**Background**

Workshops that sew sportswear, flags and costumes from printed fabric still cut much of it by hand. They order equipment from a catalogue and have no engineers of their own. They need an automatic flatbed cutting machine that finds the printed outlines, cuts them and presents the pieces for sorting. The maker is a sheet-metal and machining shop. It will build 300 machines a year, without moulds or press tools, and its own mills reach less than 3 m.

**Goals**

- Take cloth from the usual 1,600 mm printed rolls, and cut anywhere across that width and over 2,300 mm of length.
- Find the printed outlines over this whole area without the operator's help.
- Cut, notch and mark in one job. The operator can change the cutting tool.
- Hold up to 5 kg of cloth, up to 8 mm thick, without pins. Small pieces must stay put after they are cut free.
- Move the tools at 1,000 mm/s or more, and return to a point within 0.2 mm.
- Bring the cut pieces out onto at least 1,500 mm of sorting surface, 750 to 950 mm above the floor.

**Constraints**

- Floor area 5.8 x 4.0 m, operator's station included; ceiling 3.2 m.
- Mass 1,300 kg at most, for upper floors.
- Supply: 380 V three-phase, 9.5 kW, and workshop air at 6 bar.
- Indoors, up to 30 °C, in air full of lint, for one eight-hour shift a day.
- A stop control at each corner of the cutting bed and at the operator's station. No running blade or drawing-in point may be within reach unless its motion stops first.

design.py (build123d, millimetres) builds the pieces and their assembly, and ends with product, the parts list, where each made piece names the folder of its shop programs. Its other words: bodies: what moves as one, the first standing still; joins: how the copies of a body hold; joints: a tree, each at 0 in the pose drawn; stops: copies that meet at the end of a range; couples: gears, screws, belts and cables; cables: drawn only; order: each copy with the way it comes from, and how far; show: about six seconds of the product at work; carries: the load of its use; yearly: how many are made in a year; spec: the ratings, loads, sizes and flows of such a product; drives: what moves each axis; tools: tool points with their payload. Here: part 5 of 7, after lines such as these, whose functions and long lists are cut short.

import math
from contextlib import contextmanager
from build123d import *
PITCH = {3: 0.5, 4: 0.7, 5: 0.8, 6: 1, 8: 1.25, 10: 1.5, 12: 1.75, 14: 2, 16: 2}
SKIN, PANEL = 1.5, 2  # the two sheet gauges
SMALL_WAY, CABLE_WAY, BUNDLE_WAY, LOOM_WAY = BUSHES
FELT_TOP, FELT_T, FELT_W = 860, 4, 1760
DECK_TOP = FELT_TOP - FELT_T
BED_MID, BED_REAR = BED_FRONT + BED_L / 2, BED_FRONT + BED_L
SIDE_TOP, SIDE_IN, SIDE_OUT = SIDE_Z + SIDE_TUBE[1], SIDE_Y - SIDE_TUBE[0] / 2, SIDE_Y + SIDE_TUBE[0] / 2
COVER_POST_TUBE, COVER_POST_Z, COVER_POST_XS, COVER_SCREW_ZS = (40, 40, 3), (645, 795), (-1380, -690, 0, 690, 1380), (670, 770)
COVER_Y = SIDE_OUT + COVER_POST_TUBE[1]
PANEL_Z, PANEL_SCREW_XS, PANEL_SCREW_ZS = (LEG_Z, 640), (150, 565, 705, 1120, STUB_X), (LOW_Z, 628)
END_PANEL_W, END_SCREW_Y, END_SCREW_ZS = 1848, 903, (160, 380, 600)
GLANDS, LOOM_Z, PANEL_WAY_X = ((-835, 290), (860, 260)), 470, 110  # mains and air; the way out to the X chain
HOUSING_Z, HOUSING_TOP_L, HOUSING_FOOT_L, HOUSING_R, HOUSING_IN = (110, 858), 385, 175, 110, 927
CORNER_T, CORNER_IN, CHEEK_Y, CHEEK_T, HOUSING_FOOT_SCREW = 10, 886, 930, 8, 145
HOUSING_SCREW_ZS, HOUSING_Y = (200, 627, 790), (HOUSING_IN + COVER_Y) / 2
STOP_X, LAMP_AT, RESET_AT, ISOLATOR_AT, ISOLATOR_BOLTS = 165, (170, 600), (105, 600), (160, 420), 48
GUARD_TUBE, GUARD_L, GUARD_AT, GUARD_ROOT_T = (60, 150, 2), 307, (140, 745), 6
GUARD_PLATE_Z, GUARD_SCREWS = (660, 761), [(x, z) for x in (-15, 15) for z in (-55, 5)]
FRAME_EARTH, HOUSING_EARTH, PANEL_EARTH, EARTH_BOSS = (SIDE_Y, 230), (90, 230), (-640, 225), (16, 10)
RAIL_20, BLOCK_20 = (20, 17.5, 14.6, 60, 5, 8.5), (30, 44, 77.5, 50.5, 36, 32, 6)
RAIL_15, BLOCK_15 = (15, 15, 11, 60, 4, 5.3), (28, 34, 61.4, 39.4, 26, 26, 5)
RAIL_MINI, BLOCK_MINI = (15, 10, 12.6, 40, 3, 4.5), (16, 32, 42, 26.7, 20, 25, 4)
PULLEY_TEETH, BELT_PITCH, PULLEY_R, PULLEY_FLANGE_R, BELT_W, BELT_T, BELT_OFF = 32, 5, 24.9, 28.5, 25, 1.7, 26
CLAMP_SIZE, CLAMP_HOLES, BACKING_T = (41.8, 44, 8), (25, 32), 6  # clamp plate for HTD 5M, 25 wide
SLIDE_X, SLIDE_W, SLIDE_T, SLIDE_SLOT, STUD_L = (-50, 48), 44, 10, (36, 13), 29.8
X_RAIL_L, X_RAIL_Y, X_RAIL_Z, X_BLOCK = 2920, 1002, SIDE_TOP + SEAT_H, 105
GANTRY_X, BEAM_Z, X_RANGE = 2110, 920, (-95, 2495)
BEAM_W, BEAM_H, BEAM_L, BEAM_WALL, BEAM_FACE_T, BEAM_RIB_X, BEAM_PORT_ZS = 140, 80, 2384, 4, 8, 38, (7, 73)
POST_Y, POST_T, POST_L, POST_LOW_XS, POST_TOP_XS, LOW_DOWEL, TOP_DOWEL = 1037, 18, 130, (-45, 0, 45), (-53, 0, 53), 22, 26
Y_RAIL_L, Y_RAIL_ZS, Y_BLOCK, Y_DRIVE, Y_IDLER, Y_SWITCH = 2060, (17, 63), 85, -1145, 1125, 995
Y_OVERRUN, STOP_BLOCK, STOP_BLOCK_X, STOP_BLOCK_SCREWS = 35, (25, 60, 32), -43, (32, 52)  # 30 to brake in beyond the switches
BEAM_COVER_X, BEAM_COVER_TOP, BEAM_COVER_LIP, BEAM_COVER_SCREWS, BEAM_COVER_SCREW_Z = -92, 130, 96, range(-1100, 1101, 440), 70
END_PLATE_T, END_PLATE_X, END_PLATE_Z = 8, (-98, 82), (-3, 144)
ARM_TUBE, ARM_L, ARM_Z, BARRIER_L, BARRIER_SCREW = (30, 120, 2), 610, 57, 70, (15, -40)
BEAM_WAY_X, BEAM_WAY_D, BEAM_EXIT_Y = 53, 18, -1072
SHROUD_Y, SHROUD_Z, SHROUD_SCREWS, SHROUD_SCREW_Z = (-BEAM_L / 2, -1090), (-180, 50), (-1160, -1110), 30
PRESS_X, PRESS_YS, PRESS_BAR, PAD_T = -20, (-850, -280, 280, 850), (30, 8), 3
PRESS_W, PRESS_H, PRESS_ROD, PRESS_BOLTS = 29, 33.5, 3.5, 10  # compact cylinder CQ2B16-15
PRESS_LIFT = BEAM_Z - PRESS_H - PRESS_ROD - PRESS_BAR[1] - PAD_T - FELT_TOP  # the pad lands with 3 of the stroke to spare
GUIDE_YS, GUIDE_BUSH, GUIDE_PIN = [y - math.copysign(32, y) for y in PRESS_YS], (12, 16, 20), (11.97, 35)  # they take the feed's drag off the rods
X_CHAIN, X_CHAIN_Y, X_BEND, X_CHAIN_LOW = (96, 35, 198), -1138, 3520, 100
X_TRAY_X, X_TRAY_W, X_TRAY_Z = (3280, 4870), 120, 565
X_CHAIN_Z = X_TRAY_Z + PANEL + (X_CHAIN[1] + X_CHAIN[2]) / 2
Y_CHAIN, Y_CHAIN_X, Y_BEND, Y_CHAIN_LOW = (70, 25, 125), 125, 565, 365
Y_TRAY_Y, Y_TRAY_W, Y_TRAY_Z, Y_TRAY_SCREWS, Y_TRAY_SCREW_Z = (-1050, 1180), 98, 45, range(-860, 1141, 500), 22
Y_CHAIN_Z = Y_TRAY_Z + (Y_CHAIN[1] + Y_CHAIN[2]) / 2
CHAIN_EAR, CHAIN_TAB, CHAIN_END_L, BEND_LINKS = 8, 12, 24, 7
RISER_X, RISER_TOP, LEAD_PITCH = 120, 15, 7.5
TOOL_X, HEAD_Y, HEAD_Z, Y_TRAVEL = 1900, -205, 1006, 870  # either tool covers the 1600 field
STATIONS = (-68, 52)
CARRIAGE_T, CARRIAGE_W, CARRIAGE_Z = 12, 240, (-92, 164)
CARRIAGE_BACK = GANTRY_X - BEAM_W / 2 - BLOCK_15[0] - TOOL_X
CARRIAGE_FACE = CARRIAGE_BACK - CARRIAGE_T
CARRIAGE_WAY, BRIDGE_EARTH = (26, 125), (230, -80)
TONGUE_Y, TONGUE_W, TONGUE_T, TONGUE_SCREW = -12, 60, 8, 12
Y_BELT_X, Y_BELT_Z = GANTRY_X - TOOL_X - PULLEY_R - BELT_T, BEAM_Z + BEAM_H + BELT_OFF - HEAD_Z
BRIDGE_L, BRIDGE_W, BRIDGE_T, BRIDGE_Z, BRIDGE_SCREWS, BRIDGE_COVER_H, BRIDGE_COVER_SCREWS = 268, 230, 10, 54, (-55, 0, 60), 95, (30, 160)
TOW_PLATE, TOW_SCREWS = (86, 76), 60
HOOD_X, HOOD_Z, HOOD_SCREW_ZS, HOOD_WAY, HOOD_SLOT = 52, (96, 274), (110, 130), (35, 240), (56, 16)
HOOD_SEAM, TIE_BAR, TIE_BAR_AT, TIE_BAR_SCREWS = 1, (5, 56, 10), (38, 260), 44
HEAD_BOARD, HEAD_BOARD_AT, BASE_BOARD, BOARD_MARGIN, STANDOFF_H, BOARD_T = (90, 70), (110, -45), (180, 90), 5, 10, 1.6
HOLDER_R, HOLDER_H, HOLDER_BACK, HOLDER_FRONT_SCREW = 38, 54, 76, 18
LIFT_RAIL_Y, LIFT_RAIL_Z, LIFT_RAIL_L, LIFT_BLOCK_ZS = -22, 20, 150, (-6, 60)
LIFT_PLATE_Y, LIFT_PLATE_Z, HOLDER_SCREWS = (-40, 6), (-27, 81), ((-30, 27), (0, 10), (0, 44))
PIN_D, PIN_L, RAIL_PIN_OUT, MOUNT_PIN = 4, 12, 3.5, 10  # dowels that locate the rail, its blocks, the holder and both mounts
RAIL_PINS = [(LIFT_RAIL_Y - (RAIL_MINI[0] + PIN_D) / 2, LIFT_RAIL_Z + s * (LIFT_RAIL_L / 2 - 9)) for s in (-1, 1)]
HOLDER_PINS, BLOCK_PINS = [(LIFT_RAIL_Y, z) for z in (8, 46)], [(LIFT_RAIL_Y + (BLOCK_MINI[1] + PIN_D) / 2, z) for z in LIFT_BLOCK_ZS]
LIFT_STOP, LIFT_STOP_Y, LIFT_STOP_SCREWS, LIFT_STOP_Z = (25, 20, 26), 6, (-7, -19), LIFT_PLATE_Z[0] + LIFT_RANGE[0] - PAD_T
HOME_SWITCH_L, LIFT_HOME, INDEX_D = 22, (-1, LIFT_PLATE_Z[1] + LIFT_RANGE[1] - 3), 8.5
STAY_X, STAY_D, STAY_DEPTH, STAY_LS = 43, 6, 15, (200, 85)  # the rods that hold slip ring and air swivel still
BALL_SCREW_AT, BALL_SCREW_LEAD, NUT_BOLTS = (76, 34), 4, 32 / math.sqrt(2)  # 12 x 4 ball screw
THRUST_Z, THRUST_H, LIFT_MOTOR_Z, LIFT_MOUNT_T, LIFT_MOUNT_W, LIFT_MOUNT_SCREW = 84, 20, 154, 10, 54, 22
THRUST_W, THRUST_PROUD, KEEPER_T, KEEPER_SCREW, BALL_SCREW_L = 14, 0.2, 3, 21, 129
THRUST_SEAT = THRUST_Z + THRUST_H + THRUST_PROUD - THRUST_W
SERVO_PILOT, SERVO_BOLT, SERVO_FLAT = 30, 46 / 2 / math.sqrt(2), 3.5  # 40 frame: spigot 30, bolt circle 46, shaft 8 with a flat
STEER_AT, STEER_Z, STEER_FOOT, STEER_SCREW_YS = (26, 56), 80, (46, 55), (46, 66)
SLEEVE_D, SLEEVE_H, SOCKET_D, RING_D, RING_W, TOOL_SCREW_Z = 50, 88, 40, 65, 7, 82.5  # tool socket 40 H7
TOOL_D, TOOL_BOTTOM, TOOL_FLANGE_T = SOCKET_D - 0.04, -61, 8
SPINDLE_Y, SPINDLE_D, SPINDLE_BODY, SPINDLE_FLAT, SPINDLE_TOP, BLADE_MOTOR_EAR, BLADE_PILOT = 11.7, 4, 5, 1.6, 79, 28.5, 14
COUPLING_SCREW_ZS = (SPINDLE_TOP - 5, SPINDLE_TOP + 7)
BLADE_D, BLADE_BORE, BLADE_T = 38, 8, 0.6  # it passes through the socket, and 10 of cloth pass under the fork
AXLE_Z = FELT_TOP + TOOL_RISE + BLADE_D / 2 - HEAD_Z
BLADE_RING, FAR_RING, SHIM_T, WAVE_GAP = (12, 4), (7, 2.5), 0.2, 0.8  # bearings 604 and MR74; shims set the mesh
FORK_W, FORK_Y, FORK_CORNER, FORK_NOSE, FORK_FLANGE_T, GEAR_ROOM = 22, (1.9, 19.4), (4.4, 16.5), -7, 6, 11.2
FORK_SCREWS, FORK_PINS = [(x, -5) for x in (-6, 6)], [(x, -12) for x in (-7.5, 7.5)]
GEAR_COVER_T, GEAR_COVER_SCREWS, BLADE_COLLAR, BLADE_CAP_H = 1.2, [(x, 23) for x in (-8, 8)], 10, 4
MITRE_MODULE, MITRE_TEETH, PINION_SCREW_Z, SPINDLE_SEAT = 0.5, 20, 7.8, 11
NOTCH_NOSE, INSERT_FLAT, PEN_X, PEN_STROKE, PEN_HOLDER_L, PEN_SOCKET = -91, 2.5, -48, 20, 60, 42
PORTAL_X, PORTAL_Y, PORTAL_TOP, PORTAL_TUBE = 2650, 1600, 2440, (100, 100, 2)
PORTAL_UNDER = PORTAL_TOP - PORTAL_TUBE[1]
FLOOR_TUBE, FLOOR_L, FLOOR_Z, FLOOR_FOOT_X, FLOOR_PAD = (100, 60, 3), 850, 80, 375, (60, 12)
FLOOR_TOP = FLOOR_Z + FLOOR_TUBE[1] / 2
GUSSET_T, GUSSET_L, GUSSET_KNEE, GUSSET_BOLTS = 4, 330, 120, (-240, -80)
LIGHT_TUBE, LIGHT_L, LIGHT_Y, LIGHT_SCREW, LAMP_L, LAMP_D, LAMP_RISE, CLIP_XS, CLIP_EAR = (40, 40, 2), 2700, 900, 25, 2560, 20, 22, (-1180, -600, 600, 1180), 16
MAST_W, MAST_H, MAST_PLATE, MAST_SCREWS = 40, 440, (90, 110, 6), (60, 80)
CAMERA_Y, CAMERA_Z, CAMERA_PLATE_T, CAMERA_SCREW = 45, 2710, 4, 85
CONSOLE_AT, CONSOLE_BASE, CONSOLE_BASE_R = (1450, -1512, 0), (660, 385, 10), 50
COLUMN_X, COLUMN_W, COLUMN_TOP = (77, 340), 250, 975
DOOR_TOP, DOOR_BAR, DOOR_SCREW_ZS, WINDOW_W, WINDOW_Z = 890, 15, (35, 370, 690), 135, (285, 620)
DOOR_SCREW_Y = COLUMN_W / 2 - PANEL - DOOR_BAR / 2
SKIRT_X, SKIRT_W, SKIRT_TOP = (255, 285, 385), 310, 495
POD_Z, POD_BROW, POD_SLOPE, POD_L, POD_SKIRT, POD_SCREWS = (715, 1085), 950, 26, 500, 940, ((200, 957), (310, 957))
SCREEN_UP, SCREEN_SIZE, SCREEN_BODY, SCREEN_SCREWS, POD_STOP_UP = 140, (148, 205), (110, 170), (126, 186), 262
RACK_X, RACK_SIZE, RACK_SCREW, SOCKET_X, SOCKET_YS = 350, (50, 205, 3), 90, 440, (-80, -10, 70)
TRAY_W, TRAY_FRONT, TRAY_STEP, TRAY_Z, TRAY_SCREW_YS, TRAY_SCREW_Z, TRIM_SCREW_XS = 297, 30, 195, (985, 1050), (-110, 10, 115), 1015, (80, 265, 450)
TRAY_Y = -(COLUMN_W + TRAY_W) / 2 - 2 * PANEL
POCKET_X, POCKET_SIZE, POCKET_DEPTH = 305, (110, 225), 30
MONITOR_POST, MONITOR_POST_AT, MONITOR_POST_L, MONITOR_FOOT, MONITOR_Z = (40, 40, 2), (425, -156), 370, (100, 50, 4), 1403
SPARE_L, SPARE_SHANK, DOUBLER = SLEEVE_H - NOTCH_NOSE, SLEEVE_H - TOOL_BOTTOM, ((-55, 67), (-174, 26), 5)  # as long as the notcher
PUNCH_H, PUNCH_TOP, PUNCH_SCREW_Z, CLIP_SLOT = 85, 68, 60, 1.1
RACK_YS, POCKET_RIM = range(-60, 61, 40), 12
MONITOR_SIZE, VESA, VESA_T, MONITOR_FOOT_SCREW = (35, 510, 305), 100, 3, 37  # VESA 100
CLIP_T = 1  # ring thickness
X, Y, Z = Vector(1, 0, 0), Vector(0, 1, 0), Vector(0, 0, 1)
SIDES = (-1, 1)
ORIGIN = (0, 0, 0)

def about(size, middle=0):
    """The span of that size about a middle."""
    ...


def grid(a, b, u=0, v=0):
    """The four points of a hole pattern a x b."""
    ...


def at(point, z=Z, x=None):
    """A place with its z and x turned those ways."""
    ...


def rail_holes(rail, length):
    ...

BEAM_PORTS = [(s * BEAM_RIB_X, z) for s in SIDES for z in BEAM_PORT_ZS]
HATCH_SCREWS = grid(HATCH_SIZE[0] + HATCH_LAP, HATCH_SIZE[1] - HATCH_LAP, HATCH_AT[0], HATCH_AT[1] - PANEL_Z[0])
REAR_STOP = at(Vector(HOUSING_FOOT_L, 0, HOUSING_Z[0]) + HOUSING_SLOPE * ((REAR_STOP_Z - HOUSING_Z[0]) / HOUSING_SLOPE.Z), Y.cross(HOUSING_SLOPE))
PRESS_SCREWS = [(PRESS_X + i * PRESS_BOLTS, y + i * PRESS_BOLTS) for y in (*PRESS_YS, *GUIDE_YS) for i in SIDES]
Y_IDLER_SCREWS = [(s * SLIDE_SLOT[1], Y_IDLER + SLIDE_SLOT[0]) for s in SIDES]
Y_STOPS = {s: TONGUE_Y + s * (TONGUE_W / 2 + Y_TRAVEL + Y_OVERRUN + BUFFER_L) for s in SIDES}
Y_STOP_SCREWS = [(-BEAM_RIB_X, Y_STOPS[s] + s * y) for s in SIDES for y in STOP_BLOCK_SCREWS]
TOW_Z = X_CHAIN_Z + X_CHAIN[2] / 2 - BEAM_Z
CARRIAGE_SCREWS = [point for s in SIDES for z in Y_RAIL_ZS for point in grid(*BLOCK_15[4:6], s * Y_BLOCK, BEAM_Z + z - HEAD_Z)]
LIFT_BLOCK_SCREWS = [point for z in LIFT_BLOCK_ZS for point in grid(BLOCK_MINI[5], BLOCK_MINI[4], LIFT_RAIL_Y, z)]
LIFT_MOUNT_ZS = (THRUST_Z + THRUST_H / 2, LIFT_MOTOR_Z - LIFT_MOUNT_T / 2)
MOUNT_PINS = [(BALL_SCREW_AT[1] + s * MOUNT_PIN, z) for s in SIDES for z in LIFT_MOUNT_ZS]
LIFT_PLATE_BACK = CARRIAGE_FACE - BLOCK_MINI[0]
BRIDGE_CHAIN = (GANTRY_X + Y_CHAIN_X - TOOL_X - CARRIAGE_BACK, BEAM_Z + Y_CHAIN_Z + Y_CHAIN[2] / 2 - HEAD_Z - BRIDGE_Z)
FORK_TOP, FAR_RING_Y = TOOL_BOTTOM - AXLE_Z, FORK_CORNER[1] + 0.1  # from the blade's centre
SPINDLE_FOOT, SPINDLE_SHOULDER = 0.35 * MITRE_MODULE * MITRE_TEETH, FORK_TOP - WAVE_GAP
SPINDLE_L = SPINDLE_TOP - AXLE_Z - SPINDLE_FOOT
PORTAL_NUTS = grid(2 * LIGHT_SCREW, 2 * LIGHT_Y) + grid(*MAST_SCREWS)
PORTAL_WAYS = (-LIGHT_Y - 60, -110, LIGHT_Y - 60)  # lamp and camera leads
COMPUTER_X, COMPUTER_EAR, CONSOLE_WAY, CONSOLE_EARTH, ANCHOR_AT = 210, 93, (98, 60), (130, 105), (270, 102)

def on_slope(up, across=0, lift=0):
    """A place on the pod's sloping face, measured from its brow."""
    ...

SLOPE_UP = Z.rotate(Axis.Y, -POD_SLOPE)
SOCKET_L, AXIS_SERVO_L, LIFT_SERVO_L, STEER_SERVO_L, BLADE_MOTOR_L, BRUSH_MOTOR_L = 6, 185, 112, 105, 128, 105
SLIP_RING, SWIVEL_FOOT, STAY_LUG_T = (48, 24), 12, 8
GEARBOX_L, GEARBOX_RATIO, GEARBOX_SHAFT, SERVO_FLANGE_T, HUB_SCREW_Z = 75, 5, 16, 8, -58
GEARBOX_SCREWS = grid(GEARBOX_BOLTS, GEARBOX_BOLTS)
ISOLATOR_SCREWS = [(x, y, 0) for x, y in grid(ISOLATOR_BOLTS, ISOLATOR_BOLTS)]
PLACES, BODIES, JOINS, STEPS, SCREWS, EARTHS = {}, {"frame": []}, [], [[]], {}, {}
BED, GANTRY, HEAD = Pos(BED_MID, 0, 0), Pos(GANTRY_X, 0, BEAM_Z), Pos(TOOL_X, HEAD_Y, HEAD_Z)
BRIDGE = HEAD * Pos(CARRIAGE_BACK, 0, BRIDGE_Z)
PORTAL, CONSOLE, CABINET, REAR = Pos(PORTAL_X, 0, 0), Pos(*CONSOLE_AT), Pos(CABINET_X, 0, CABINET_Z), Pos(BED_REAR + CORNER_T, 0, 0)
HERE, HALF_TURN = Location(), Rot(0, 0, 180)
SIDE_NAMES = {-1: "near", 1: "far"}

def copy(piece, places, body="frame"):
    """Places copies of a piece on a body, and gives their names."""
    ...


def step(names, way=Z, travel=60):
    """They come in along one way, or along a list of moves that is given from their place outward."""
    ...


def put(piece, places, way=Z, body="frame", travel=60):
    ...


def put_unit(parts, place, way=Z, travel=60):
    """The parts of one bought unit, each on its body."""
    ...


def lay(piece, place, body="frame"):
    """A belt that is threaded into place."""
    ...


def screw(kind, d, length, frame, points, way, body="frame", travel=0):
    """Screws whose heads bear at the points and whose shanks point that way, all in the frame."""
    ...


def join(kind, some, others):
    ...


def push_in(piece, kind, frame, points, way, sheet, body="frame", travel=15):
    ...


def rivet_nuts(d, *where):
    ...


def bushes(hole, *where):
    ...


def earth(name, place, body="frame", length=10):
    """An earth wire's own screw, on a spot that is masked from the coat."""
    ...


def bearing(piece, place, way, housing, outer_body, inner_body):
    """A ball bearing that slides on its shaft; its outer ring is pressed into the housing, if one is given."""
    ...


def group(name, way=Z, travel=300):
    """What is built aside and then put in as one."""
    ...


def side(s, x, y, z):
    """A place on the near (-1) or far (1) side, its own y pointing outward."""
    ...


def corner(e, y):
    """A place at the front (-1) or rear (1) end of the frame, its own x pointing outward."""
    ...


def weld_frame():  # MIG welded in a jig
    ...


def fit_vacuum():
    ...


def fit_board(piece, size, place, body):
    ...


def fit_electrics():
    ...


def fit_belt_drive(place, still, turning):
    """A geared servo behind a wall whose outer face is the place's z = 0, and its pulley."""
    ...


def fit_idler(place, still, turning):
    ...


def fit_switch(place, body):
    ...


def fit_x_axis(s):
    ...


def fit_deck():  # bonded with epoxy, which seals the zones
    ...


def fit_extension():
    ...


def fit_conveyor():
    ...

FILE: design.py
def fit_rotary_tool(station, lift, steer):  # nothing is bonded: axle and spindle come out with their bearings and gears
    hub, top, width = station * Pos(0, 0, AXLE_Z), SLEEVE_H + TOOL_FLANGE_T, BLADE_RING[1]
    axle, apex, spindle = hub * at(ORIGIN, Y), hub * Pos(0, SPINDLE_Y, 0), station * Pos(0, SPINDLE_Y, 0)
    with group("rotary tool", travel=340):
        fork = put("Blade fork", hub, Z, steer)
        join("press", put("Small dowel", [station * Pos(x, y, TOOL_BOTTOM - FORK_FLANGE_T) for x, y in FORK_PINS], Z, steer), fork)
        bearing("Axle bearing", axle * Pos(0, 0, FAR_RING_Y), Y, fork, steer, "blade")
        with group("blade axle", -Y, 30):
            put("Blade axle", axle, Y, "blade")
            put("Mitre gear", apex * at(ORIGIN, -Y), -Y, "blade")
            put("Gear shim", axle * Pos(0, 0, FORK_Y[0] + width), -Y, "blade")
            bearing("Blade bearing", axle * Pos(0, 0, FORK_Y[0]), -Y, fork, steer, "blade")
        cover = hub * Pos(0, FORK_Y[0], 0)
        put("Gear cover", cover, -Y, steer)
        screw("Button", 3, 6, cover, [(x, -GEAR_COVER_T, z) for x, z in GEAR_COVER_SCREWS], Y, steer)
        with group("blade spindle", travel=60):
            put("Blade spindle", apex * Pos(0, 0, SPINDLE_FOOT), Z, "spindle")
            bearing("Blade bearing", apex * Pos(0, 0, SPINDLE_SHOULDER - width), -Z, [], steer, "spindle")
            put("Spindle spacer", apex * Pos(0, 0, SPINDLE_SEAT + width), -Z, steer)
            bearing("Blade bearing", apex * Pos(0, 0, SPINDLE_SEAT), -Z, [], steer, "spindle")
            put("Gear shim", apex * Pos(0, 0, SPINDLE_SEAT - SHIM_T), -Z, "spindle")
            put("Mitre pinion", apex, -Z, "spindle")
            screw("Set", 3, 3, apex, [(-SPINDLE_FLAT - 3, 0, PINION_SCREW_Z)], X, "spindle")
        put("Wave washer", apex * Pos(0, 0, SPINDLE_SHOULDER), Z, steer, SPINDLE_L)
        put("Rotary body", station, Z, steer, SPINDLE_L)
        screw("Cap", 4, 16, station, [(x, y, TOOL_BOTTOM - FORK_FLANGE_T) for x, y in FORK_SCREWS], Z, steer)
        with group("blade motor", travel=60):
            put_unit([("Blade motor", steer), ("Blade motor shaft", "spindle")], spindle * Pos(0, 0, top))
            put("Spindle coupling", spindle * Pos(0, 0, SPINDLE_TOP - 9), -Z, "spindle")
            screw("Set", 3, 4, spindle, [(-SPINDLE_FLAT - 4, 0, COUPLING_SCREW_ZS[1])], X, "spindle")
        screw("Cap", 3, 10, spindle, [(s * BLADE_MOTOR_EAR, 0, top + 4) for s in SIDES], -Z, steer)
        screw("Set", 3, 4, spindle, [(-SPINDLE_FLAT - 4, 0, COUPLING_SCREW_ZS[0])], X, "spindle", TOOL_D / 2)
        put_unit([("Slip ring", lift), ("Slip ring rotor", steer)], station * Pos(0, 0, top + BLADE_MOTOR_L))
        cap = axle * Pos(0, 0, -BLADE_CAP_H - BLADE_T / 2)
        for piece, place in (("Blade hub", axle), ("Rotary blade", axle), ("Blade cap", cap), ("Nut M4", cap * at(ORIGIN, -Z))):
            put(piece, place, -Y, "blade", 20)


def fit_home_switch(sensing, nut, body):
    for piece, place in (("Home switch", sensing), ("Switch nut", nut)):
        put(piece, place, nut.z_axis.direction, body)


def fit_station(n):
    station, lift, steer, turning = HEAD * Pos(0, STATIONS[n - 1], 0), f"lift {n}", f"sleeve {n}", f"ball screw {n}"
    ball, motor = station * Pos(*BALL_SCREW_AT, 0), station * Pos(*STEER_AT, 0)
    rail = station * at((CARRIAGE_FACE, LIFT_RAIL_Y, 0), -X, Z)
    ears, facing = [(s * SERVO_BOLT, -s * SERVO_BOLT) for s in SIDES], X if n == 1 else -X  # the sockets face the middle
    fit_home_switch(station * at((LIFT_PLATE_BACK + 1, *LIFT_HOME), X), station * at((CARRIAGE_FACE, *LIFT_HOME), -X, Z), "carriage")  # finds the lift plate's top edge
    for pins, out in ((RAIL_PINS, RAIL_PIN_OUT), (MOUNT_PINS, PIN_L / 2)):
        join("press", put("Small dowel", [station * at((CARRIAGE_FACE - out, y, z), X) for y, z in pins], -X, "carriage"), ["Carriage plate-1"])
    put("Lift rail", rail * Pos(LIFT_RAIL_Z, 0, 0), -X, "carriage")
    screw("Cap", 3, 12, rail, [(LIFT_RAIL_Z + z, 0, RAIL_MINI[1] - RAIL_MINI[5]) for z in rail_holes(RAIL_MINI, LIFT_RAIL_L)], -Z, "carriage")
    housing = put("Thrust housing", ball * Pos(0, 0, THRUST_Z), -X, "carriage")
    bearing("Thrust bearing", ball * Pos(0, 0, THRUST_SEAT), Z, housing, "carriage", turning)
    keeper = ball * Pos(0, 0, THRUST_SEAT + THRUST_W)
    put("Bearing keeper", keeper, Z, "carriage")
    screw("Button", 4, 10, keeper, [(0, s * KEEPER_SCREW, KEEPER_T) for s in SIDES], -Z, "carriage")
    join("glue", put("Lift buffer", ball * at((0, 0, THRUST_Z), -Z), -Z, "carriage"), housing)  # upper stop
    with group(lift, -Z, 180):
        holder = put("Tool holder", station, Z, lift)
        for z, way in ((0, -Z), (HOLDER_H - RING_W, Z)):
            bearing("Sleeve bearing", station * Pos(0, 0, z), way, holder, lift, steer)
        put("Steering sleeve", station, -Z, steer, 100)
        put("Steering pulley", station * Pos(0, 0, HOLDER_H), Z, steer)
        screw("Set", 4, 6, station, [(-SLEEVE_D / 2 - 6, 0, HOLDER_H + 18.5)], X, steer)
        fit_home_switch(*[station * at((0, y, HOLDER_H / 2), Y) for y in (SLEEVE_D / 2 + 1, HOLDER_R)], lift)
        lay("Steering belt", station * Pos(0, 0, HOLDER_H + 7.5), lift)  # slack, until the pinion is in it and the mount is drawn back in its slots
        with group(f"steering motor {n}", travel=60):
            step(copy("Steering servo", motor * at((0, 0, STEER_Z), -Z, facing), lift) + copy("Steering servo shaft", motor * at((0, 0, STEER_Z), -Z, -Y), f"steering rotor {n}"))
            put("Steering pinion", motor * Pos(0, 0, HOLDER_H + 1), -Z, f"steering rotor {n}")
            screw("Set", 3, 4, motor, [(0, SERVO_FLAT + 4, HOLDER_H + 18)], -Y, f"steering rotor {n}")
            put("Steering mount", motor * Pos(0, 0, STEER_Z), -Z, lift)
            screw("Cap", 4, 12, motor, [(x, y, STEER_Z + 5) for x, y in ears], -Z, lift)
        screw("Cap", 4, 35, station, [(sum(STEER_FOOT) / 2, y, STEER_Z) for y in STEER_SCREW_YS], -Z, lift)
        join("press", put("Long stay" if n == 1 else "Short stay", station * Pos(STAY_X, 0, HOLDER_H - STAY_DEPTH), Z, lift), holder)
        with group(f"lift plate {n}", X, 40):
            plate = put("Lift plate", station * Pos(HOLDER_BACK, 0, 0), Z, lift)
            for pins, face in ((HOLDER_PINS, HOLDER_BACK), (BLOCK_PINS, LIFT_PLATE_BACK)):
                join("press", put("Small dowel", [station * at((face - PIN_L / 2, y, z), X) for y, z in pins], -X, lift), plate)
            put("Lift block", [rail * Pos(z, 0, 0) for z in LIFT_BLOCK_ZS], X, lift)
            screw("Cap", 3, 8, station, [(HOLDER_BACK + 3.4, y, z) for y, z in LIFT_BLOCK_SCREWS], X, lift)
        screw("Cap", 5, 20, station, [(LIFT_PLATE_BACK, y, z) for y, z in HOLDER_SCREWS], -X, lift)
        step(copy("Ball screw", ball * Pos(0, 0, THRUST_SEAT), turning) + copy("Ball nut", ball, lift), -Z, 140)
        screw("Cap", 4, 20, ball, [(x, y, -10) for x, y in grid(NUT_BOLTS, NUT_BOLTS)], Z, lift)
    put("Bearing nut", keeper, Z, turning)
    stop = station * Pos(CARRIAGE_FACE, LIFT_STOP_Y, LIFT_STOP_Z)
    join("glue", put("Lift stop", stop, -X, "carriage"), put("Stop pad", stop, -X, "carriage"))  # lower stop
    screw("Cap", 5, 35, stop, [(-LIFT_STOP[0], 0, z) for z in LIFT_STOP_SCREWS], X, "carriage")
    put("Lift coupling", ball * Pos(0, 0, THRUST_SEAT + 25), Z, turning)
    put("Lift motor plate", ball * Pos(0, 0, LIFT_MOTOR_Z - LIFT_MOUNT_T), [[-7, 0, 0], [0, 0, 120]], "carriage")
    screw("Cap", 4, 20, station, [(CARRIAGE_BACK, BALL_SCREW_AT[1] + s * LIFT_MOUNT_SCREW, z) for s in SIDES for z in LIFT_MOUNT_ZS], -X, "carriage")
    step(copy("Lift servo", ball * at((0, 0, LIFT_MOTOR_Z), -Z, facing), "carriage") + copy("Lift servo shaft", ball * at((0, 0, LIFT_MOTOR_Z), -Z), turning))
    screw("Cap", 4, 12, ball, [(x, y, LIFT_MOTOR_Z + 5) for x, y in ears], -Z, "carriage")
    screw("Set", 3, 6, ball, [(-SERVO_FLAT - 6, 0, THRUST_SEAT + z) for z in (29, 46)], X, turning)
    front = [(-HOLDER_R, s * HOLDER_FRONT_SCREW, HOLDER_H / 2) for s in SIDES]
    if n == 1:
        fit_rotary_tool(station, lift, steer)
        pen = station * Pos(PEN_X, 0, -2)
        put_unit([("Pen cylinder", lift), ("Pen rod", "pen")], pen, -X)
        screw("Cap", 4, 10, station * Pos(-4, 0, 0), front, X, lift)
        put("Pen holder", pen, -Z, "pen")
        put("Pen", pen * Pos(0, 0, PEN_SOCKET - PEN_HOLDER_L), -Z, "pen")
        screw("Set", 3, 3, pen, [(-7, 0, 10 - PEN_HOLDER_L)], X, "pen")
    else:
        with group("notcher", travel=240):
            put("Notcher body", station, Z, steer)
            put("Notch blade", station * Pos(0, 0, NOTCH_NOSE), -Z, steer)
            screw("Set", 4, 6, station, [(-INSERT_FLAT - 6, 0, NOTCH_NOSE + 10)], X, steer)
            put_unit([("Air swivel", lift), ("Air swivel stem", steer)], station * Pos(0, 0, SLEEVE_H + TOOL_FLANGE_T))
        put("Notcher guard", station, -X, lift)
        screw("Button", 4, 8, station * Pos(-SKIN, 0, 0), front, X, lift)
    screw("Set", 5, 8, station, [(0.04 - SLEEVE_D / 2, 0, TOOL_SCREW_Z)], X, steer)
    ear = SLEEVE_H + TOOL_FLANGE_T + (BLADE_MOTOR_L + 1 if n == 1 else SWIVEL_FOOT)
    screw("Set", 3, 3, station, [(STAY_X, -STAY_D / 2 - 3, ear + STAY_LUG_T / 2)], Y, lift)


def build_head():
    plate = put("Carriage plate", HEAD * Pos(CARRIAGE_FACE, 0, 0), Z, "carriage")
    bushes(LOOM_WAY, HEAD, [(CARRIAGE_BACK, *CARRIAGE_WAY)], -X, plate, "carriage")
    put("Y block", [GANTRY * at((-BEAM_W / 2, HEAD_Y + s * Y_BLOCK, z), -X) for s in SIDES for z in Y_RAIL_ZS], X, "carriage")
    screw("Cap", 4, 12, HEAD, [(CARRIAGE_FACE + 4.4, y, z) for y, z in CARRIAGE_SCREWS], X, "carriage")
    put("Belt tongue", HEAD * Pos(CARRIAGE_BACK, TONGUE_Y, 0), X, "carriage")
    screw("Cap", 4, 20, HEAD, [(CARRIAGE_FACE, TONGUE_Y + s * TONGUE_SCREW, 0) for s in SIDES], X, "carriage")
    put("Bridge plate", BRIDGE, X, "carriage")
    screw("Cap", 5, 25, HEAD, [(CARRIAGE_FACE, y, BRIDGE_Z + BRIDGE_T / 2) for y in BRIDGE_SCREWS], X, "carriage")
    for n in (1, 2):
        fit_station(n)
    fit_board("Head board", HEAD_BOARD, BRIDGE * Pos(*HEAD_BOARD_AT, BRIDGE_T), "carriage")
    earth("head", BRIDGE * at((*BRIDGE_EARTH, BRIDGE_T), Z, Y), "carriage")
    tow = BRIDGE * Pos(BRIDGE_CHAIN[0], BRIDGE_W / 2, 0)
    put("Tow plate", tow, Y, "carriage")
    screw("Button", 4, 10, tow, [(x, PANEL, BRIDGE_T / 2) for x in about(TOW_SCREWS)], -Y, "carriage")


def cover_head():  # once it is wired
    with group("bridge cover", travel=130):  # TIG welded
        join("weld", put("Bridge cover", BRIDGE, Z, "carriage"), put("Bridge back", BRIDGE * Pos(BRIDGE_L + 0.5, 0, 0), X, "carriage"))
    with group("hood", travel=200):  # TIG welded
        hood = put("Head hood", HEAD, Z, "carriage")
        lid = put("Hood lid", HEAD * Pos(0, 0, -SKIN), Z, "carriage")
        join("weld", hood + put("Near hood", HEAD, -Y, "carriage"), lid)
        put("Tie bar", HEAD * Pos(HOOD_X + SKIN, *TIE_BAR_AT), -Z, "carriage", 200)
        screw("Button", 4, 8, HEAD, [(HOOD_X, y, TIE_BAR_AT[1]) for y in about(TIE_BAR_SCREWS, TIE_BAR_AT[0])], X, "carriage")
        push_in("Oval bush", "press", HEAD, [(HOOD_X, *HOOD_WAY)], X, hood, "carriage")
    for s in SIDES:
        screw("Button", 4, 8, BRIDGE, [(x, s * (BRIDGE_W / 2 + PANEL), BRIDGE_T / 2) for x in BRIDGE_COVER_SCREWS], Y * -s, "carriage")
        screw("Button", 4, 8, HEAD, [(CARRIAGE_FACE + CARRIAGE_T / 2, s * (CARRIAGE_W / 2 + SKIN), z) for z in HOOD_SCREW_ZS], Y * -s, "carriage")


def fit_chain(axis, tower, place, size, upper, lower, still, bend, moving):
    """A chain whose bend lies at the place, and its two end brackets."""
    width, height, rise = size
    fixed, towed = place * Pos(-lower, 0, -rise / 2), place * Pos(-upper, 0, rise / 2)
    tabs, ears = [(-CHAIN_END_L - CHAIN_TAB, y, -height / 2) for y in about(width - 24)], [(-CHAIN_END_L, 0, z) for z in about(height + 2 * CHAIN_EAR)]
    rivet_nuts(4, fixed, tabs, -Z, [f"{axis} chain tray-1"], still)
    put(f"{axis} chain fixed end", fixed, Z, still, 20)
    screw("Button", 4, 12, fixed * Pos(0, 0, 3), tabs, -Z, still)
    put(f"{axis} chain", place, Z, bend)
    rivet_nuts(4, towed, ears, -X, [tower], moving)
    put(f"{axis} chain moving end", towed, place.x_axis.direction, moving)
    screw("Button", 4, 14, towed * Pos(4, 0, 0), ears, -X, moving)


X_CHAIN_UP, Y_CHAIN_UP = X_BEND - GANTRY_X - RISER_X - CHAIN_END_L, Y_BEND - HEAD_Y - BRIDGE_W / 2 - PANEL - CHAIN_END_L
X_RUN = (Pos(X_BEND, X_CHAIN_Y, X_CHAIN_Z), X_CHAIN, X_CHAIN_UP, X_CHAIN_LOW, "frame", "x chain", "gantry")
Y_RUN = (GANTRY * at((Y_CHAIN_X, Y_BEND, Y_CHAIN_Z), Z, Y), Y_CHAIN, Y_CHAIN_UP, Y_CHAIN_LOW, "gantry", "y chain", "carriage")


def fit_gantry():
    front, back = about(BEAM_W)
    with group("gantry", travel=250):
        beam = put("Gantry beam", GANTRY, Z, "gantry")
        push_in("Long rivet nut M5", "crimp", GANTRY, [(x, y, BEAM_H) for x, y in Y_IDLER_SCREWS], -Z, beam, "gantry")
        bushes(CABLE_WAY, GANTRY, [(back, BEAM_EXIT_Y, BEAM_H / 2)], -X, beam, "gantry")
        earth("beam", GANTRY * at((BEAM_RIB_X, BEAM_EXIT_Y, 0), -Z), "gantry")
        for z in Y_RAIL_ZS:
            rail = GANTRY * at((front, 0, z), -X)
            put("Y rail", rail, -X, "gantry")
            screw("Cap", 4, 20, rail, [(y, 0, RAIL_15[1] - RAIL_15[5]) for y in rail_holes(RAIL_15, Y_RAIL_L)], -Z, "gantry")
        with group("head", -Y, 1200):
            build_head()
        for s in SIDES:
            fit_switch(GANTRY * at((front, s * Y_SWITCH, BEAM_H / 2), -X), "gantry")
            stop = GANTRY * Pos(STOP_BLOCK_X, Y_STOPS[s], BEAM_H + STOP_BLOCK[2] / 2) * Rot(90 - 90 * s, 0, 0)
            put("Stop block", stop, Z, "gantry")
            put("Buffer", stop * at(ORIGIN, -Y), Y * -s, "gantry")
        screw("Cap", 5, 40, GANTRY, [(x, y, BEAM_H + STOP_BLOCK[2]) for x, y in Y_STOP_SCREWS], -Z, "gantry")
        fit_belt_drive(GANTRY * Pos(0, Y_DRIVE, BEAM_H), "gantry", "y pulley")
        lay("Y belt", GANTRY * at((0, Y_DRIVE, BEAM_H + BELT_OFF), Z, Y), "gantry")  # slack, until the idler is in it and its slide is drawn back
        fit_idler(GANTRY * at((0, Y_IDLER, BEAM_H), Z, Y), "gantry", "y idler")
        clamp = HEAD * at((Y_BELT_X + BELT_T, TONGUE_Y, Y_BELT_Z), X)
        put("Belt clamp", clamp, X, "carriage", 20)
        screw("Cap", 5, 18, clamp, [(x, y, CLAMP_SIZE[2]) for x, y in grid(*CLAMP_HOLES)], -Z, "carriage")
        for y in PRESS_YS:
            put_unit([("Presser cylinder", "gantry"), ("Presser rod", "presser")], GANTRY * Pos(PRESS_X, y, 0), -Z)
        for k, y in enumerate(GUIDE_YS, 1):
            with group(f"presser guide {k}", -Z, 60):
                guide = put("Guide block", GANTRY * Pos(PRESS_X, y, 0), Z, "gantry")
                join("press", put("Guide bush", GANTRY * Pos(PRESS_X, y, -PRESS_H), -Z, "gantry"), guide)
        screw("Cap", 3, 35, GANTRY, [(x, y, 3.5 - PRESS_H) for x, y in PRESS_SCREWS], Z, "gantry")
        under = GANTRY * Pos(PRESS_X, 0, FELT_TOP + PRESS_LIFT + PAD_T - BEAM_Z)
        with group("presser", -Z, 60):
            bar = put("Presser bar", under * Pos(0, 0, PRESS_BAR[1] / 2), Z, "presser")
            put("Guide pin", [under * Pos(0, y, PRESS_BAR[1]) for y in GUIDE_YS], Z, "presser")
            screw("Sunk", 5, 16, under, [(0, y, 0) for y in GUIDE_YS], Z, "presser")
        screw("Sunk", 4, 14, under, [(0, y, 0) for y in PRESS_YS], Z, "presser")
        join("glue", put("Presser pad", under, -Z, "presser"), bar)
    screw("Cap", 8, 16, GANTRY, [(x, s * POST_Y, BEAM_WALL) for s in SIDES for x in POST_TOP_XS], -Z, "gantry")
    with group("motor shroud", -Y, 120):  # TIG welded
        shroud = join("weld", put("Motor shroud", GANTRY, Z, "gantry"), put("Cable riser", GANTRY, X, "gantry"))
        bushes(SMALL_WAY, GANTRY, [(back, Y_DRIVE, TOW_Z - LEAD_PITCH)], X, shroud, "gantry")
    for s in SIDES:
        screw("Button", 4, 8, GANTRY, [(s * (back + PANEL), y, SHROUD_SCREW_Z) for y in SHROUD_SCREWS], X * -s, "gantry")
    put("Beam cover", GANTRY, Y, "gantry", BEAM_L + 20)
    screw("Button", 4, 8, GANTRY, [(back + SKIN, y, BEAM_COVER_SCREW_Z) for y in BEAM_COVER_SCREWS], -X, "gantry")
    put("Y chain tray", GANTRY * Pos(back, 0, 0), X, "gantry", 120)
    screw("Button", 4, 8, GANTRY, [(back + PANEL, y, Y_TRAY_SCREW_Z) for y in Y_TRAY_SCREWS], -X, "gantry")
    fit_chain("Y", "Tow plate-1", *Y_RUN)
    cover_head()
    face = BEAM_L / 2 + END_PLATE_T
    for s in SIDES:
        put("Beam end", GANTRY * Pos(0, s * (face - END_PLATE_T / 2), 0), Y * s, "gantry")
        arm = GANTRY * side(s, 0, face + ARM_TUBE[0] / 2, ARM_Z)
        put("Barrier arm", arm, Y * s, "gantry")
        screw("Cap", 5, 20, GANTRY, [(x, s * (face + ARM_TUBE[2]), z) for x, z in BEAM_PORTS], Y * -s, "gantry")
        for e in SIDES:
            put("Light barrier", Pos(arm.position + X * (e * ARM_L / 2)) * (HALF_TURN if e < 0 else HERE), X * e, "gantry")
        screw("Button", 4, 8, arm, [(x, -ARM_TUBE[0] / 2, BARRIER_SCREW[1]) for x in about(ARM_L - 2 * BARRIER_SCREW[0])], Y, "gantry")
    screw("Cap", 5, 40, GANTRY, [(0, face, BEAM_H + SLIDE_T / 2)], -Y, "gantry")  # tensions the belt


def fit_operator(piece, behind, place, t, collar=None):
    """A button, knob or lamp in a panel of thickness t."""
    out = place.z_axis.direction
    if collar:
        put(collar, place, out)
    put(piece, place * Pos(0, 0, 2 if collar else 0), out)
    put(behind, place * Pos(0, 0, -t), -out, travel=20)


def earth_boss(name, place, sheet):
    join("weld", put("Earth boss", place, place.z_axis.direction, travel=15), sheet)
    earth(name, place * Pos(0, 0, EARTH_BOSS[1]))


def fit_covers():
    for s, e, piece in ((-1, -1, "Long panel"), (1, -1, "Long panel"), (1, 1, "Exhaust panel"), (-1, 1, "Vent panel"), (-1, 1, "Short panel")):
        put(piece, BED * Pos(0, s * (SIDE_OUT + SKIN / 2), PANEL_Z[0]) * (HALF_TURN if e < 0 else HERE), Y * s, travel=30)
    bushes(LOOM_WAY, BED, [(PANEL_WAY_X, -SIDE_OUT - SKIN, LOOM_Z)], Y, ["Vent panel-1"])
    hatch, knobs = BED * Pos(0, SIDE_OUT + SKIN, PANEL_Z[0]), [(x, 0, z) for x, z in HATCH_SCREWS]
    rivet_nuts(5, hatch, knobs, -Y, ["Exhaust panel-1"])
    put("Filter hatch", hatch, Y)
    put("Thumb screw", [hatch * Pos(0, SKIN, 0) * at(p, Y) for p in knobs], Y)
    for s in SIDES:
        screw("Button", 5, 12, BED, [(e * x, s * (SIDE_OUT + SKIN), z) for e in SIDES for x in PANEL_SCREW_XS for z in PANEL_SCREW_ZS], Y * -s)
        put("Side cover", side(s, BED_MID, COVER_Y, DECK_TOP), Y * s, travel=15)
    put("X chain tray", Pos(X_TRAY_X[0], -COVER_Y - SKIN, X_TRAY_Z), -Y)
    for s in SIDES:
        screw("Button", 5, 16, BED, [(x, s * (COVER_Y + SKIN + PANEL * (s < 0 <= x and z == COVER_SCREW_ZS[0])), z) for x in COVER_POST_XS for z in COVER_SCREW_ZS], Y * -s)

def fit_housings():
    front = corner(-1, 0) * Pos(CORNER_T, 0, 0)
    put("Front panel", front * Pos(0, 0, PANEL_Z[0]), -X, travel=40)
    screw("Button", 5, 10, front, [(SKIN, s * END_SCREW_Y, z) for s in SIDES for z in END_SCREW_ZS], -X)
    for s in SIDES:
        for e in SIDES:
            middle, face, switches = corner(e, s * HOUSING_Y), corner(e, s * (COVER_Y + SKIN)), (s, e) == (-1, 1)
            with group(f"{SIDE_NAMES[s]} {'rear' if e > 0 else 'front'} housing", Y * s, 160):  # TIG welded and ground flush
                join("weld", put("Rear wrap" if e > 0 else "Front wrap", middle), put("Switch side" if switches else "Housing side", corner(e, s * (COVER_Y + SKIN / 2)), Y * s))
                if e < 0:
                    fit_operator("Stop button", "Stop contacts", middle * Pos(STOP_X, 0, HOUSING_Z[1]), SKIN, "Stop guard")
                else:
                    fit_operator("Stop button", "Stop contacts", middle * REAR_STOP, SKIN, "Stop collar")
                if switches:
                    earth_boss("housing", face * at((HOUSING_EARTH[0], SKIN, HOUSING_EARTH[1]), Y, -X), ["Switch side-1"])
                    isolator = face * at((ISOLATOR_AT[0], 0, ISOLATOR_AT[1]), -Y)
                    put("Isolator", isolator * Pos(0, 0, -SKIN), Y, travel=20)
                    put_unit([("Isolator plate", "frame"), ("Isolator knob", "isolator")], isolator, -Y)
                    screw("Cap", 4, 16, isolator * Pos(0, 0, 6), ISOLATOR_SCREWS, -Z)
                    fit_operator("Signal lamp", "Lamp holder", face * at((LAMP_AT[0], 0, LAMP_AT[1]), -Y), SKIN)
                    fit_operator("Reset button", "Reset contacts", face * at((RESET_AT[0], 0, RESET_AT[1]), -Y), SKIN)
            screw("Button", 5, 10, Pos(face.position), [(e * CORNER_T / 2, 0, z) for z in HOUSING_SCREW_ZS], Y * -s)
            screw("Button", 4, 10, corner(e, s * CHEEK_Y), [(HOUSING_FOOT_SCREW, 0, HOUSING_Z[0])], Z)
    root = corner(1, -COVER_Y - SKIN) * Pos(GUARD_AT[0], 0, GUARD_AT[1]) * HALF_TURN
    with group("guard arm", -Y, 60):
        arm = join("weld", put("Guard arm", root * Pos(0, GUARD_ROOT_T, 0)), put("Guard root", root, Y))
    screw("Cap", 6, 16, root, [(x, GUARD_ROOT_T, z) for x, z in GUARD_SCREWS], -Y)
    push_in("Guard plug", "press", root, [(0, GUARD_ROOT_T + GUARD_L, 0)], -Y, arm)


CAMERA = PORTAL * Pos(-MAST_W / 2 - CAMERA_PLATE_T, CAMERA_Y, CAMERA_Z)


def erect_portal():
    half = PORTAL_TUBE[0] / 2
    bolts = [(s * (PORTAL_Y + y), PORTAL_TOP - half) for s in SIDES for y in GUSSET_BOLTS]
    beam = put("Portal beam", PORTAL * Pos(0, 0, PORTAL_TOP - half))
    join("weld", put("Bolt sleeve", [PORTAL * at((-half, y, z), X) for y, z in bolts], X, travel=110), beam)
    rivet_nuts(5, PORTAL, [(x, y, PORTAL_TOP) for x, y in PORTAL_NUTS], -Z, beam)
    bushes(SMALL_WAY, PORTAL, [(0, y, PORTAL_TOP) for y in PORTAL_WAYS], -Z, beam)
    for s in SIDES:
        floor = side(s, PORTAL_X, PORTAL_Y, 0)
        knee, feet = floor * Pos(0, 0, PORTAL_UNDER), [floor * Pos(e * FLOOR_FOOT_X, 0, 0) for e in SIDES]
        with group(f"{SIDE_NAMES[s]} portal post", -Z, 120):  # MIG welded
            bar = put("Floor bar", floor * Pos(0, 0, FLOOR_Z))
            for e in SIDES:
                join("weld", put("Floor cap", Pos(floor.position) * Pos(e * (FLOOR_L + PANEL) / 2, 0, FLOOR_Z), X * e), bar)
            join("weld", put("Floor pad", [foot * Pos(0, 0, FLOOR_TOP - FLOOR_TUBE[1]) for foot in feet], -Z), bar)
            post = join("weld", put("Portal post", floor * Pos(0, 0, FLOOR_TOP)), bar)
            gussets = [name for e in SIDES for name in join("weld", put("Gusset", Pos(e * (half + GUSSET_T / 2), 0, 0) * knee, X * e), post)]
            join("weld", put("Knee strip", knee * Pos(0, -half - GUSSET_KNEE / 2, -GUSSET_KNEE / 2) * Rot(-45, 0, 0), Y * -s, travel=140), gussets)
            join("weld", put("Knee cap", knee, Y * s), gussets)
            put("Nut M12", [foot * Pos(0, 0, FLOOR_TOP - FLOOR_TUBE[1] - FLOOR_PAD[1] - 10.8) for foot in feet], -Z)
            put("Portal foot", feet, -Z)
            if s < 0:
                bushes(BUNDLE_WAY, floor, [(0, 0, FLOOR_TOP - FLOOR_TUBE[1])], Z, bar)
    screw("Cap", 8, 120, PORTAL, [(-half - GUSSET_T, y, z) for y, z in bolts], X)
    put("Nut M8", [PORTAL * at((half + GUSSET_T, y, z), X) for y, z in bolts], X)
    for s in SIDES:
        top = PORTAL * Pos(0, s * LIGHT_Y, PORTAL_TOP + LIGHT_TUBE[1])
        bar = put("Light bar", top * Pos(0, 0, -LIGHT_TUBE[1] / 2))
        screw("Cap", 5, 12, top, [(e * LIGHT_SCREW, 0, LIGHT_TUBE[2] - LIGHT_TUBE[1]) for e in SIDES], -Z)
        rivet_nuts(4, top, [(x + CLIP_EAR, 0, 0) for x in CLIP_XS], -Z, bar)
        for e in SIDES:
            join("press", put("Tube plug", top * at((e * LIGHT_L / 2, 0, -LIGHT_TUBE[1] / 2), X * e), X * e), bar)
        clips = put("Lamp clip", [top * Pos(x, 0, 0) for x in CLIP_XS])
        screw("Cap", 4, 12, top, [(x + CLIP_EAR, 0, 3) for x in CLIP_XS], -Z)
        lamp = put("LED lamp", top * at((0, 0, LAMP_RISE), X), -X, travel=LAMP_L)
        join("clamp", clips, lamp)
        for e in SIDES:
            push_in("Lamp cap", "press", top, [(e * LAMP_L / 2, 0, LAMP_RISE)], X * -e, lamp, travel=30)
    foot = PORTAL * Pos(0, 0, PORTAL_TOP)
    with group("mast", travel=60):
        put("Camera mast", foot * Pos(0, 0, MAST_PLATE[2]))
        put("Mast plate", foot, -Z)
        screw("Sunk", 8, 20, foot, [ORIGIN], Z)
    screw("Cap", 5, 16, foot, [(x, y, MAST_PLATE[2]) for x, y in grid(*MAST_SCREWS)], -Z)
    for z in about(2 * CAMERA_SCREW, CAMERA_Z):
        put("Slot nut", PORTAL * at((-MAST_W / 2, 0, z), -X, Z), travel=260)
    put("Camera plate", PORTAL * Pos(-MAST_W / 2, 0, CAMERA_Z), -X)
    screw("Button", 6, 12, CAMERA, [(0, -CAMERA_Y, s * CAMERA_SCREW) for s in SIDES], X)
    put("Camera", CAMERA, -X)
    put("Camera screw", CAMERA * at((CAMERA_PLATE_T, 0, 0), X), X)


MONITOR = CONSOLE * Pos(MONITOR_POST_AT[0] - MONITOR_POST[0] / 2, MONITOR_POST_AT[1], MONITOR_Z)


def build_console():
    base = put("Console base", CONSOLE)
    column = join("weld", put("Console column", CONSOLE), base)  # MIG welded
    walls = column + join("weld", put("Column side", CONSOLE * Pos(0, COLUMN_W / 2, 0), Y), base + column)
    for s, wall in zip(SIDES, walls):
        join("weld", put("Door bar", CONSOLE * Pos(COLUMN_X[0] + DOOR_BAR / 2, s * DOOR_SCREW_Y, 0), -X), [wall])
    skirt = join("weld", put("Console skirt", CONSOLE, X, travel=120), base)
    gland = CONSOLE * at((SKIRT_X[2], *CONSOLE_WAY), X)
    join("weld", put("Console gland nut", gland * at((0, 0, -PANEL), -Z), travel=SKIRT_TOP), skirt)
    join("weld", put("Skirt lid", CONSOLE * Pos(0, 0, SKIRT_TOP), X, travel=120), skirt)
    for s, wall in zip(SIDES, walls):
        rivet_nuts(4, CONSOLE, [(x, s * COLUMN_W / 2, z) for x, z in POD_SCREWS], Y * -s, [wall])
    put("Console gland", gland, X)
    bushes(BUNDLE_WAY, CONSOLE, [(COLUMN_X[1] - PANEL, *CONSOLE_WAY)], X, column)
    computer = CONSOLE * Pos(COMPUTER_X, 0, CONSOLE_BASE[2])
    put("Computer", computer, -X, travel=300)
    screw("Cap", 5, 10, computer, [(0, s * COMPUTER_EAR, 3) for s in SIDES], -Z)
    earth("console", CONSOLE * Pos(*CONSOLE_EARTH, CONSOLE_BASE[2]))
    put("Access panel", CONSOLE * Pos(COLUMN_X[0], 0, 0), -X)
    screw("Button", 5, 10, CONSOLE, [(COLUMN_X[0] - PANEL, s * DOOR_SCREW_Y, z) for s in SIDES for z in DOOR_SCREW_ZS], X)
    tray = CONSOLE * Pos(0, TRAY_Y, 0)
    with group("control pod"):  # TIG welded and ground flush
        skin = put("Pod skin", CONSOLE)
        cheeks = [name for s in SIDES for name in join("weld", put("Pod side", CONSOLE * Pos(0, s * (COLUMN_W + PANEL) / 2, 0), Y * s), skin)]
        with group("keyboard tray", -Y, 60):
            desk = put("Tray skin", tray)
            join("weld", put("Tray pocket", tray * Pos(POCKET_X, 0, POD_Z[1] - PANEL), -Z, travel=120), desk)
            join("weld", put("Tray doubler", CONSOLE * Pos(*MONITOR_POST_AT, POD_Z[1] - PANEL), -Z, travel=120), desk)
            ends = [name for s in SIDES for name in join("weld", put("Tray end", tray * Pos(0, s * (TRAY_W + PANEL) / 2, 0), Y * s), desk)]
        join("weld", ends[1:], cheeks[:1])
        put("Tray bar", tray * Pos(TRAY_FRONT + PANEL + DOOR_BAR / 2, 0, TRAY_SCREW_Z), -Z)
        screw("Button", 4, 8, tray, [(TRAY_FRONT, y, TRAY_SCREW_Z) for y in TRAY_SCREW_YS], X)
        rivet_nuts(4, tray, [(x, -TRAY_W / 2 - PANEL, TRAY_SCREW_Z) for x in TRIM_SCREW_XS], Y, ends[:1])
        put("Tray trim", tray * Pos(0, -(TRAY_W + 3 * PANEL) / 2, 0), -Y)
        screw("Button", 4, 12, tray, [(x, -TRAY_W / 2 - 2 * PANEL, TRAY_SCREW_Z) for x in TRIM_SCREW_XS], Y)
        join("glue", put("Keyboard stop", tray * Pos(TRAY_FRONT + 2 * PANEL, 0, TRAY_Z[1])), desk)
        join("glue", put("Pocket rim", tray * Pos(POCKET_X, 0, POD_Z[1])), desk)
        screen = CONSOLE * on_slope(SCREEN_UP)
        JOINS.append([*put_unit([("Touch screen", "frame"), ("Touch glass", "frame")], screen, SLOPE_UP), "glue"])
        screw("Button", 4, 8, screen, [(x, y, -PANEL) for x, y in grid(*SCREEN_SCREWS)], Z)
        fit_operator("Stop button", "Stop contacts", CONSOLE * on_slope(POD_STOP_UP), PANEL, "Stop collar")
        rivet_nuts(4, CONSOLE, [(RACK_X, s * RACK_SCREW, POD_Z[1]) for s in SIDES], -Z, skin)
        put("Blade rack", CONSOLE * Pos(RACK_X, 0, POD_Z[1]))
        screw("Button", 4, 12, CONSOLE, [(RACK_X, s * RACK_SCREW, POD_Z[1] + RACK_SIZE[2]) for s in SIDES], -Z)
    for s in SIDES:
        screw("Button", 4, 12, CONSOLE, [(x, s * (COLUMN_W / 2 + PANEL), z) for x, z in POD_SCREWS], Y * -s)
    sockets = [CONSOLE * Pos(SOCKET_X, y, POD_Z[1]) for y in SOCKET_YS]
    with group("punch", travel=SPARE_L + 10):
        body = put("Punch body", sockets[1])
        bearing("Punch bearing", sockets[1] * Pos(0, 0, -SPARE_SHANK), -Z, body, "frame", "punch")
        put_unit([("Punch motor", "frame"), ("Punch motor shaft", "punch")], sockets[1] * Pos(0, 0, PUNCH_H))
        spindle = put("Punch spindle", sockets[1], -Z, "punch", SPARE_L + PUNCH_TOP)
        join("snap", put("Circlip", sockets[1] * Pos(0, 0, -SPARE_SHANK - CLIP_T), -Z, "punch"), spindle)
        screw("Set", 3, 3, sockets[1], [(-INSERT_FLAT - 3, 0, PUNCH_SCREW_Z)], X, "punch", 25)
    join("rests", body + put("Knife holder", sockets[::2], travel=SPARE_L + 10) + put("Blade pot", [CONSOLE * Pos(RACK_X, y, POD_Z[1]) for y in RACK_YS[1:]]), skin)
    foot = CONSOLE * Pos(*MONITOR_POST_AT, POD_Z[1])
    with group("monitor stand", travel=60):  # MIG welded
        post = put("Monitor post", foot * Pos(0, 0, MONITOR_FOOT[2]))
        plates = join("weld", put("Monitor foot", foot, -Z) + put("Vesa plate", MONITOR, -X), post)
        join("press", put("Cable plug", foot * Pos(0, 0, MONITOR_FOOT[2] + MONITOR_POST_L)), post)
    screw("Cap", 5, 12, foot, [(s * MONITOR_FOOT_SCREW, 0, MONITOR_FOOT[2]) for s in SIDES], -Z)
    bushes(CABLE_WAY, foot, [(0, 0, -PANEL - DOUBLER[2])], Z, plates[:1], "frame", 200)
    put("Monitor", MONITOR * Pos(-VESA_T, 0, 0), -X)
    screw("Cap", 4, 10, MONITOR, [(0, y, z) for y, z in grid(VESA, VESA)], -X)


CLOTH = (("Shirt front", (1925, 65, -10)), ("Shirt hem", (1970, -515, 0)), ("Shirt front", (3010, -20, -5)), ("Shirt sleeve", (3530, 250, 0)),
         ("Shirt gusset", (3820, -130, -5)), ("Shirt yoke", (3190, -570, 0)))

weld_frame()
fit_vacuum()
fit_x_axis(-1)
fit_x_axis(1)
fit_deck()
fit_extension()
fit_conveyor()
fit_electrics()
fit_housings()
fit_covers()
fit_gantry()
fit_chain("X", "Cable riser-1", *X_RUN)
for panel, (u, v, turn) in CLOTH:
    join("rests", put(panel, Pos(u, v, FELT_TOP) * Rot(0, 0, turn), travel=10), ["Felt belt-1"])
with group("portal", travel=1400):
    erect_portal()
with group("console", -X, 800):
    build_console()


# ---------------------------------------------------------------- pieces: material and finish, or what is bought

S235, DC01, C45, STAINLESS = "mild steel S235", "steel DC01", "steel C45", "stainless steel 304"
AL_PLATE, AL_SHEET, AL_PROFILE = "aluminium 6061-T6", "aluminium 5052-H32", "aluminium 6063-T6"
BLACK, WHITE, PALE, ALUMINIUM = "#242426 paint", "#f0f1f4 paint", "#d3d7da paint", "aluminium"
MADE = [
    (S235, BLACK, ["Side beam", "Manifold beam", "Outlet stub", "Frame leg", "Foot plate", "Lower rail", "Lower stub", "Lower tie", "Cross beam", "Rail seat",
                   "Deck pad", "Cover post", "Corner plate", "Felt skid", "Switch lug", "Guard plate", "Earth boss", "Return guard end",
                   "Front cheek", "Rear cheek", "Console base", "Door bar", "Monitor post", "Monitor foot", "Vesa plate"]),
    (S235, WHITE, ["Floor bar", "Floor cap", "Floor pad", "Portal post", "Portal beam", "Gusset", "Knee strip", "Knee cap", "Bolt sleeve"]),
    (S235, PALE, ["Guard arm", "Guard root", "Tray doubler", "Roller tube", "Roller hub", "Plate boss"]),
    (S235, "zinc steel", ["Leg bracket", "Roller hanger", "Tracking plate", "Brush plate", "Torque spacer", "Jack lug", "Jack stop", "Bearing keeper"]),
    (DC01, BLACK, ["Vent panel", "Front wrap", "Rear wrap", "Housing side", "Switch side", "Cap wrap", "Cap side", "Console column", "Column side", "Access panel",
                   "Console skirt", "Skirt lid", "Tray pocket", "Nip guard", "Return guard"]),
    (DC01, PALE, ["Side cover", "Long panel", "Exhaust panel", "Short panel", "Front panel", "Rear panel", "Filter hatch", "Cabinet shell", "Cabinet end", "Cabinet door",
                  "X chain tray", "Tow plate", "Motor shroud", "Cable riser", "Pod skin", "Pod side", "Tray skin", "Tray end"]),
    (DC01, "#2c3040 paint", ["Tray trim"]),
    ("galvanised steel DX51D", "zinc steel", ["Electrical plate"]),
    (STAINLESS, "stainless steel", ["Blade rack", "Notcher guard", "Blade cap", "Blade hub", "Gear cover", "Spindle spacer", "Idler spacer", "Long stay", "Short stay", "Pocket rim"]),
    (C45, "ground steel", ["Steering sleeve", "Blade axle", "Roller journal", "Drive journal", "Idler stud", "Guide pin", "Punch spindle"]),
    ("hardened shaft steel", "ground steel", ["Blade spindle"]),
    (AL_PROFILE, ALUMINIUM, ["Deck edge", "Deck divider", "Deck rib", "Extension rail", "Extension leg", "Bearer", "Gantry beam", "Camera mast"]),
    (AL_PROFILE, WHITE, ["Barrier arm", "Light bar"]),
    (AL_SHEET, ALUMINIUM, ["Deck skin", "Deck floor", "Extension sheet", "Y chain tray", "Camera plate", "Mast plate"]),
    (AL_SHEET, WHITE, ["Deck strip", "Beam cover", "Bridge cover", "Bridge back", "Head hood", "Near hood", "Hood lid"]),
    (AL_SHEET, "#46484c paint", ["Beam end"]),
    (AL_PLATE, ALUMINIUM, ["Comb strip", "Gantry shoe", "Gantry post", "Clamp backing", "Stop block", "Idler slide", "Idler pulley", "Presser bar", "Carriage plate", "Belt tongue",
                           "Bridge plate", "Lift plate", "Tool holder", "Thrust housing", "Lift motor plate", "Steering mount", "Rotary body", "Blade fork",
                           "Notcher body", "Pen holder", "Tray bar", "Punch body", "Knife holder", "Guide block", "Lift stop", "Tie bar"]),
    ("rubber", "black rubber", ["Presser pad", "Keyboard stop"]),
    ("FR4", "green", ["Output board", "Head board"]),
]
PIECES = {name: {"folder": name.lower().replace(" ", "_"), "material": material, "finish": finish} for material, finish, names in MADE for name in names}


def thread(d, start, way, length, male=False, pitch=None):
    return {"male": male, "d": d, "pitch": pitch or PITCH[d], "from": list(start), "to": list(Vector(start) + way * length)}


def stay_thread(z):
    return thread(3, (STAY_X, -STAY_D / 2, z + STAY_LUG_T / 2), -Y, 3)


def buy(piece, name, finish, grams, threads=(), material="steel", **words):
    PIECES[piece] = {"bought": name, "material": material, "finish": finish, "grams": grams, **({"threads": list(threads)} if threads else {}), **words}


def buy_rail(axis, name, rail, size, rail_grams, block_grams):
    buy(f"{axis} rail", name, "ground steel", rail_grams, material="bearing steel")
    buy(f"{axis} block", name, "ground steel", block_grams, [thread(rail[4], (x, y, size[0]), -Z, size[6]) for x, y in grid(*size[4:6])], "bearing steel")


def buy_unit(name, case, moving, finish, grams, threads=((), ())):
    buy(case, name, finish, grams[0], threads[0])
    buy(moving, name, "bright steel", grams[1], threads[1])


PIECES.update(SCREWS)
PIECES.update({f"Nut M{d}": {"bought": f"ISO4032 M{d}"} for d in (4, 6, 8, 12, 14, 16)})
PIECES.update({"Switch nut": {"bought": "ISO4035 M8x1"}, **{f"Lock nut M{d}": {"bought": f"ISO10511 M{d}"} for d in (4, 8)}})
PIECES.update({"Washer M8": {"bought": "ISO7089 M8"}, "Dowel": {"bought": "ISO2338 6x16"}, "Small dowel": {"bought": "ISO2338 4x12"}})
PIECES.update({f"{place} bearing {ring} ring": {"bought": "BEARING 6001"} for place in ("Idler", "Punch") for ring in ("outer", "inner")})
BARREL = [thread(22, ORIGIN, -Z, 16, True, 1)]
BARREL_NUT = [thread(22, ORIGIN, -Z, 16, False, 1)]
buy_rail("X", f"profile rail and carriage 20, standard, {X_RAIL_L} long, 17.8 kN", RAIL_20, BLOCK_20, 6450, 300)
buy_rail("Y", f"profile rail and carriage 15, standard, {Y_RAIL_L} long, 11.4 kN", RAIL_15, BLOCK_15, 2810, 180)
buy_rail("Lift", f"profile rail and carriage miniature 15, standard, {LIFT_RAIL_L} long, 4.61 kN", RAIL_MINI, BLOCK_MINI, 160, 59)
buy_unit("AC servo motor 400 W 1.27 N m 3000 rpm, 17-bit absolute encoder", "Axis servo", "Axis servo shaft", BLACK, (1180, 120))
GEARBOX_NAME = f"planetary gearbox 60 frame, {GEARBOX_RATIO}:1, 40 N m, 5 arcmin, shaft {GEARBOX_SHAFT} in taper rollers, 2800 N across it"
buy_unit(GEARBOX_NAME, "Axis gearbox", "Axis gearbox output", ALUMINIUM, (1200, 130),
         ([thread(5, (x, y, z), way, 12) for x, y in GEARBOX_SCREWS for z, way in ((0, -Z), (-GEARBOX_L, Z))], ()))
buy("Axis gearbox input", GEARBOX_NAME, "bright steel", 105, [thread(5, (0, 7, HUB_SCREW_Z), Y, 5)])
buy_unit("AC servo motor 100 W 0.32 N m 3000 rpm, 17-bit absolute encoder, with 24 V holding brake 0.35 N m", "Lift servo", "Lift servo shaft", BLACK, (690, 21))
buy_unit("AC servo motor 100 W 0.32 N m 3000 rpm, 17-bit absolute encoder", "Steering servo", "Steering servo shaft", WHITE, (480, 21))
buy_unit("AC servo motor 400 W with encoder on hollow-shaft worm gearbox 040, 40:1", "Conveyor gearmotor", "Conveyor gearmotor output", ALUMINIUM, (3500, 300), ((), [thread(5, (0, 84, 9), Z, 6)]))
buy_unit("brushless motor 24 V 25 W with driver and gearbox, 150 rpm, D-bore 12", "Brush gearmotor", "Brush gearmotor output", "zinc steel", (480, 40), ((), [thread(3, (0, 6, -9), Y, 3)]))
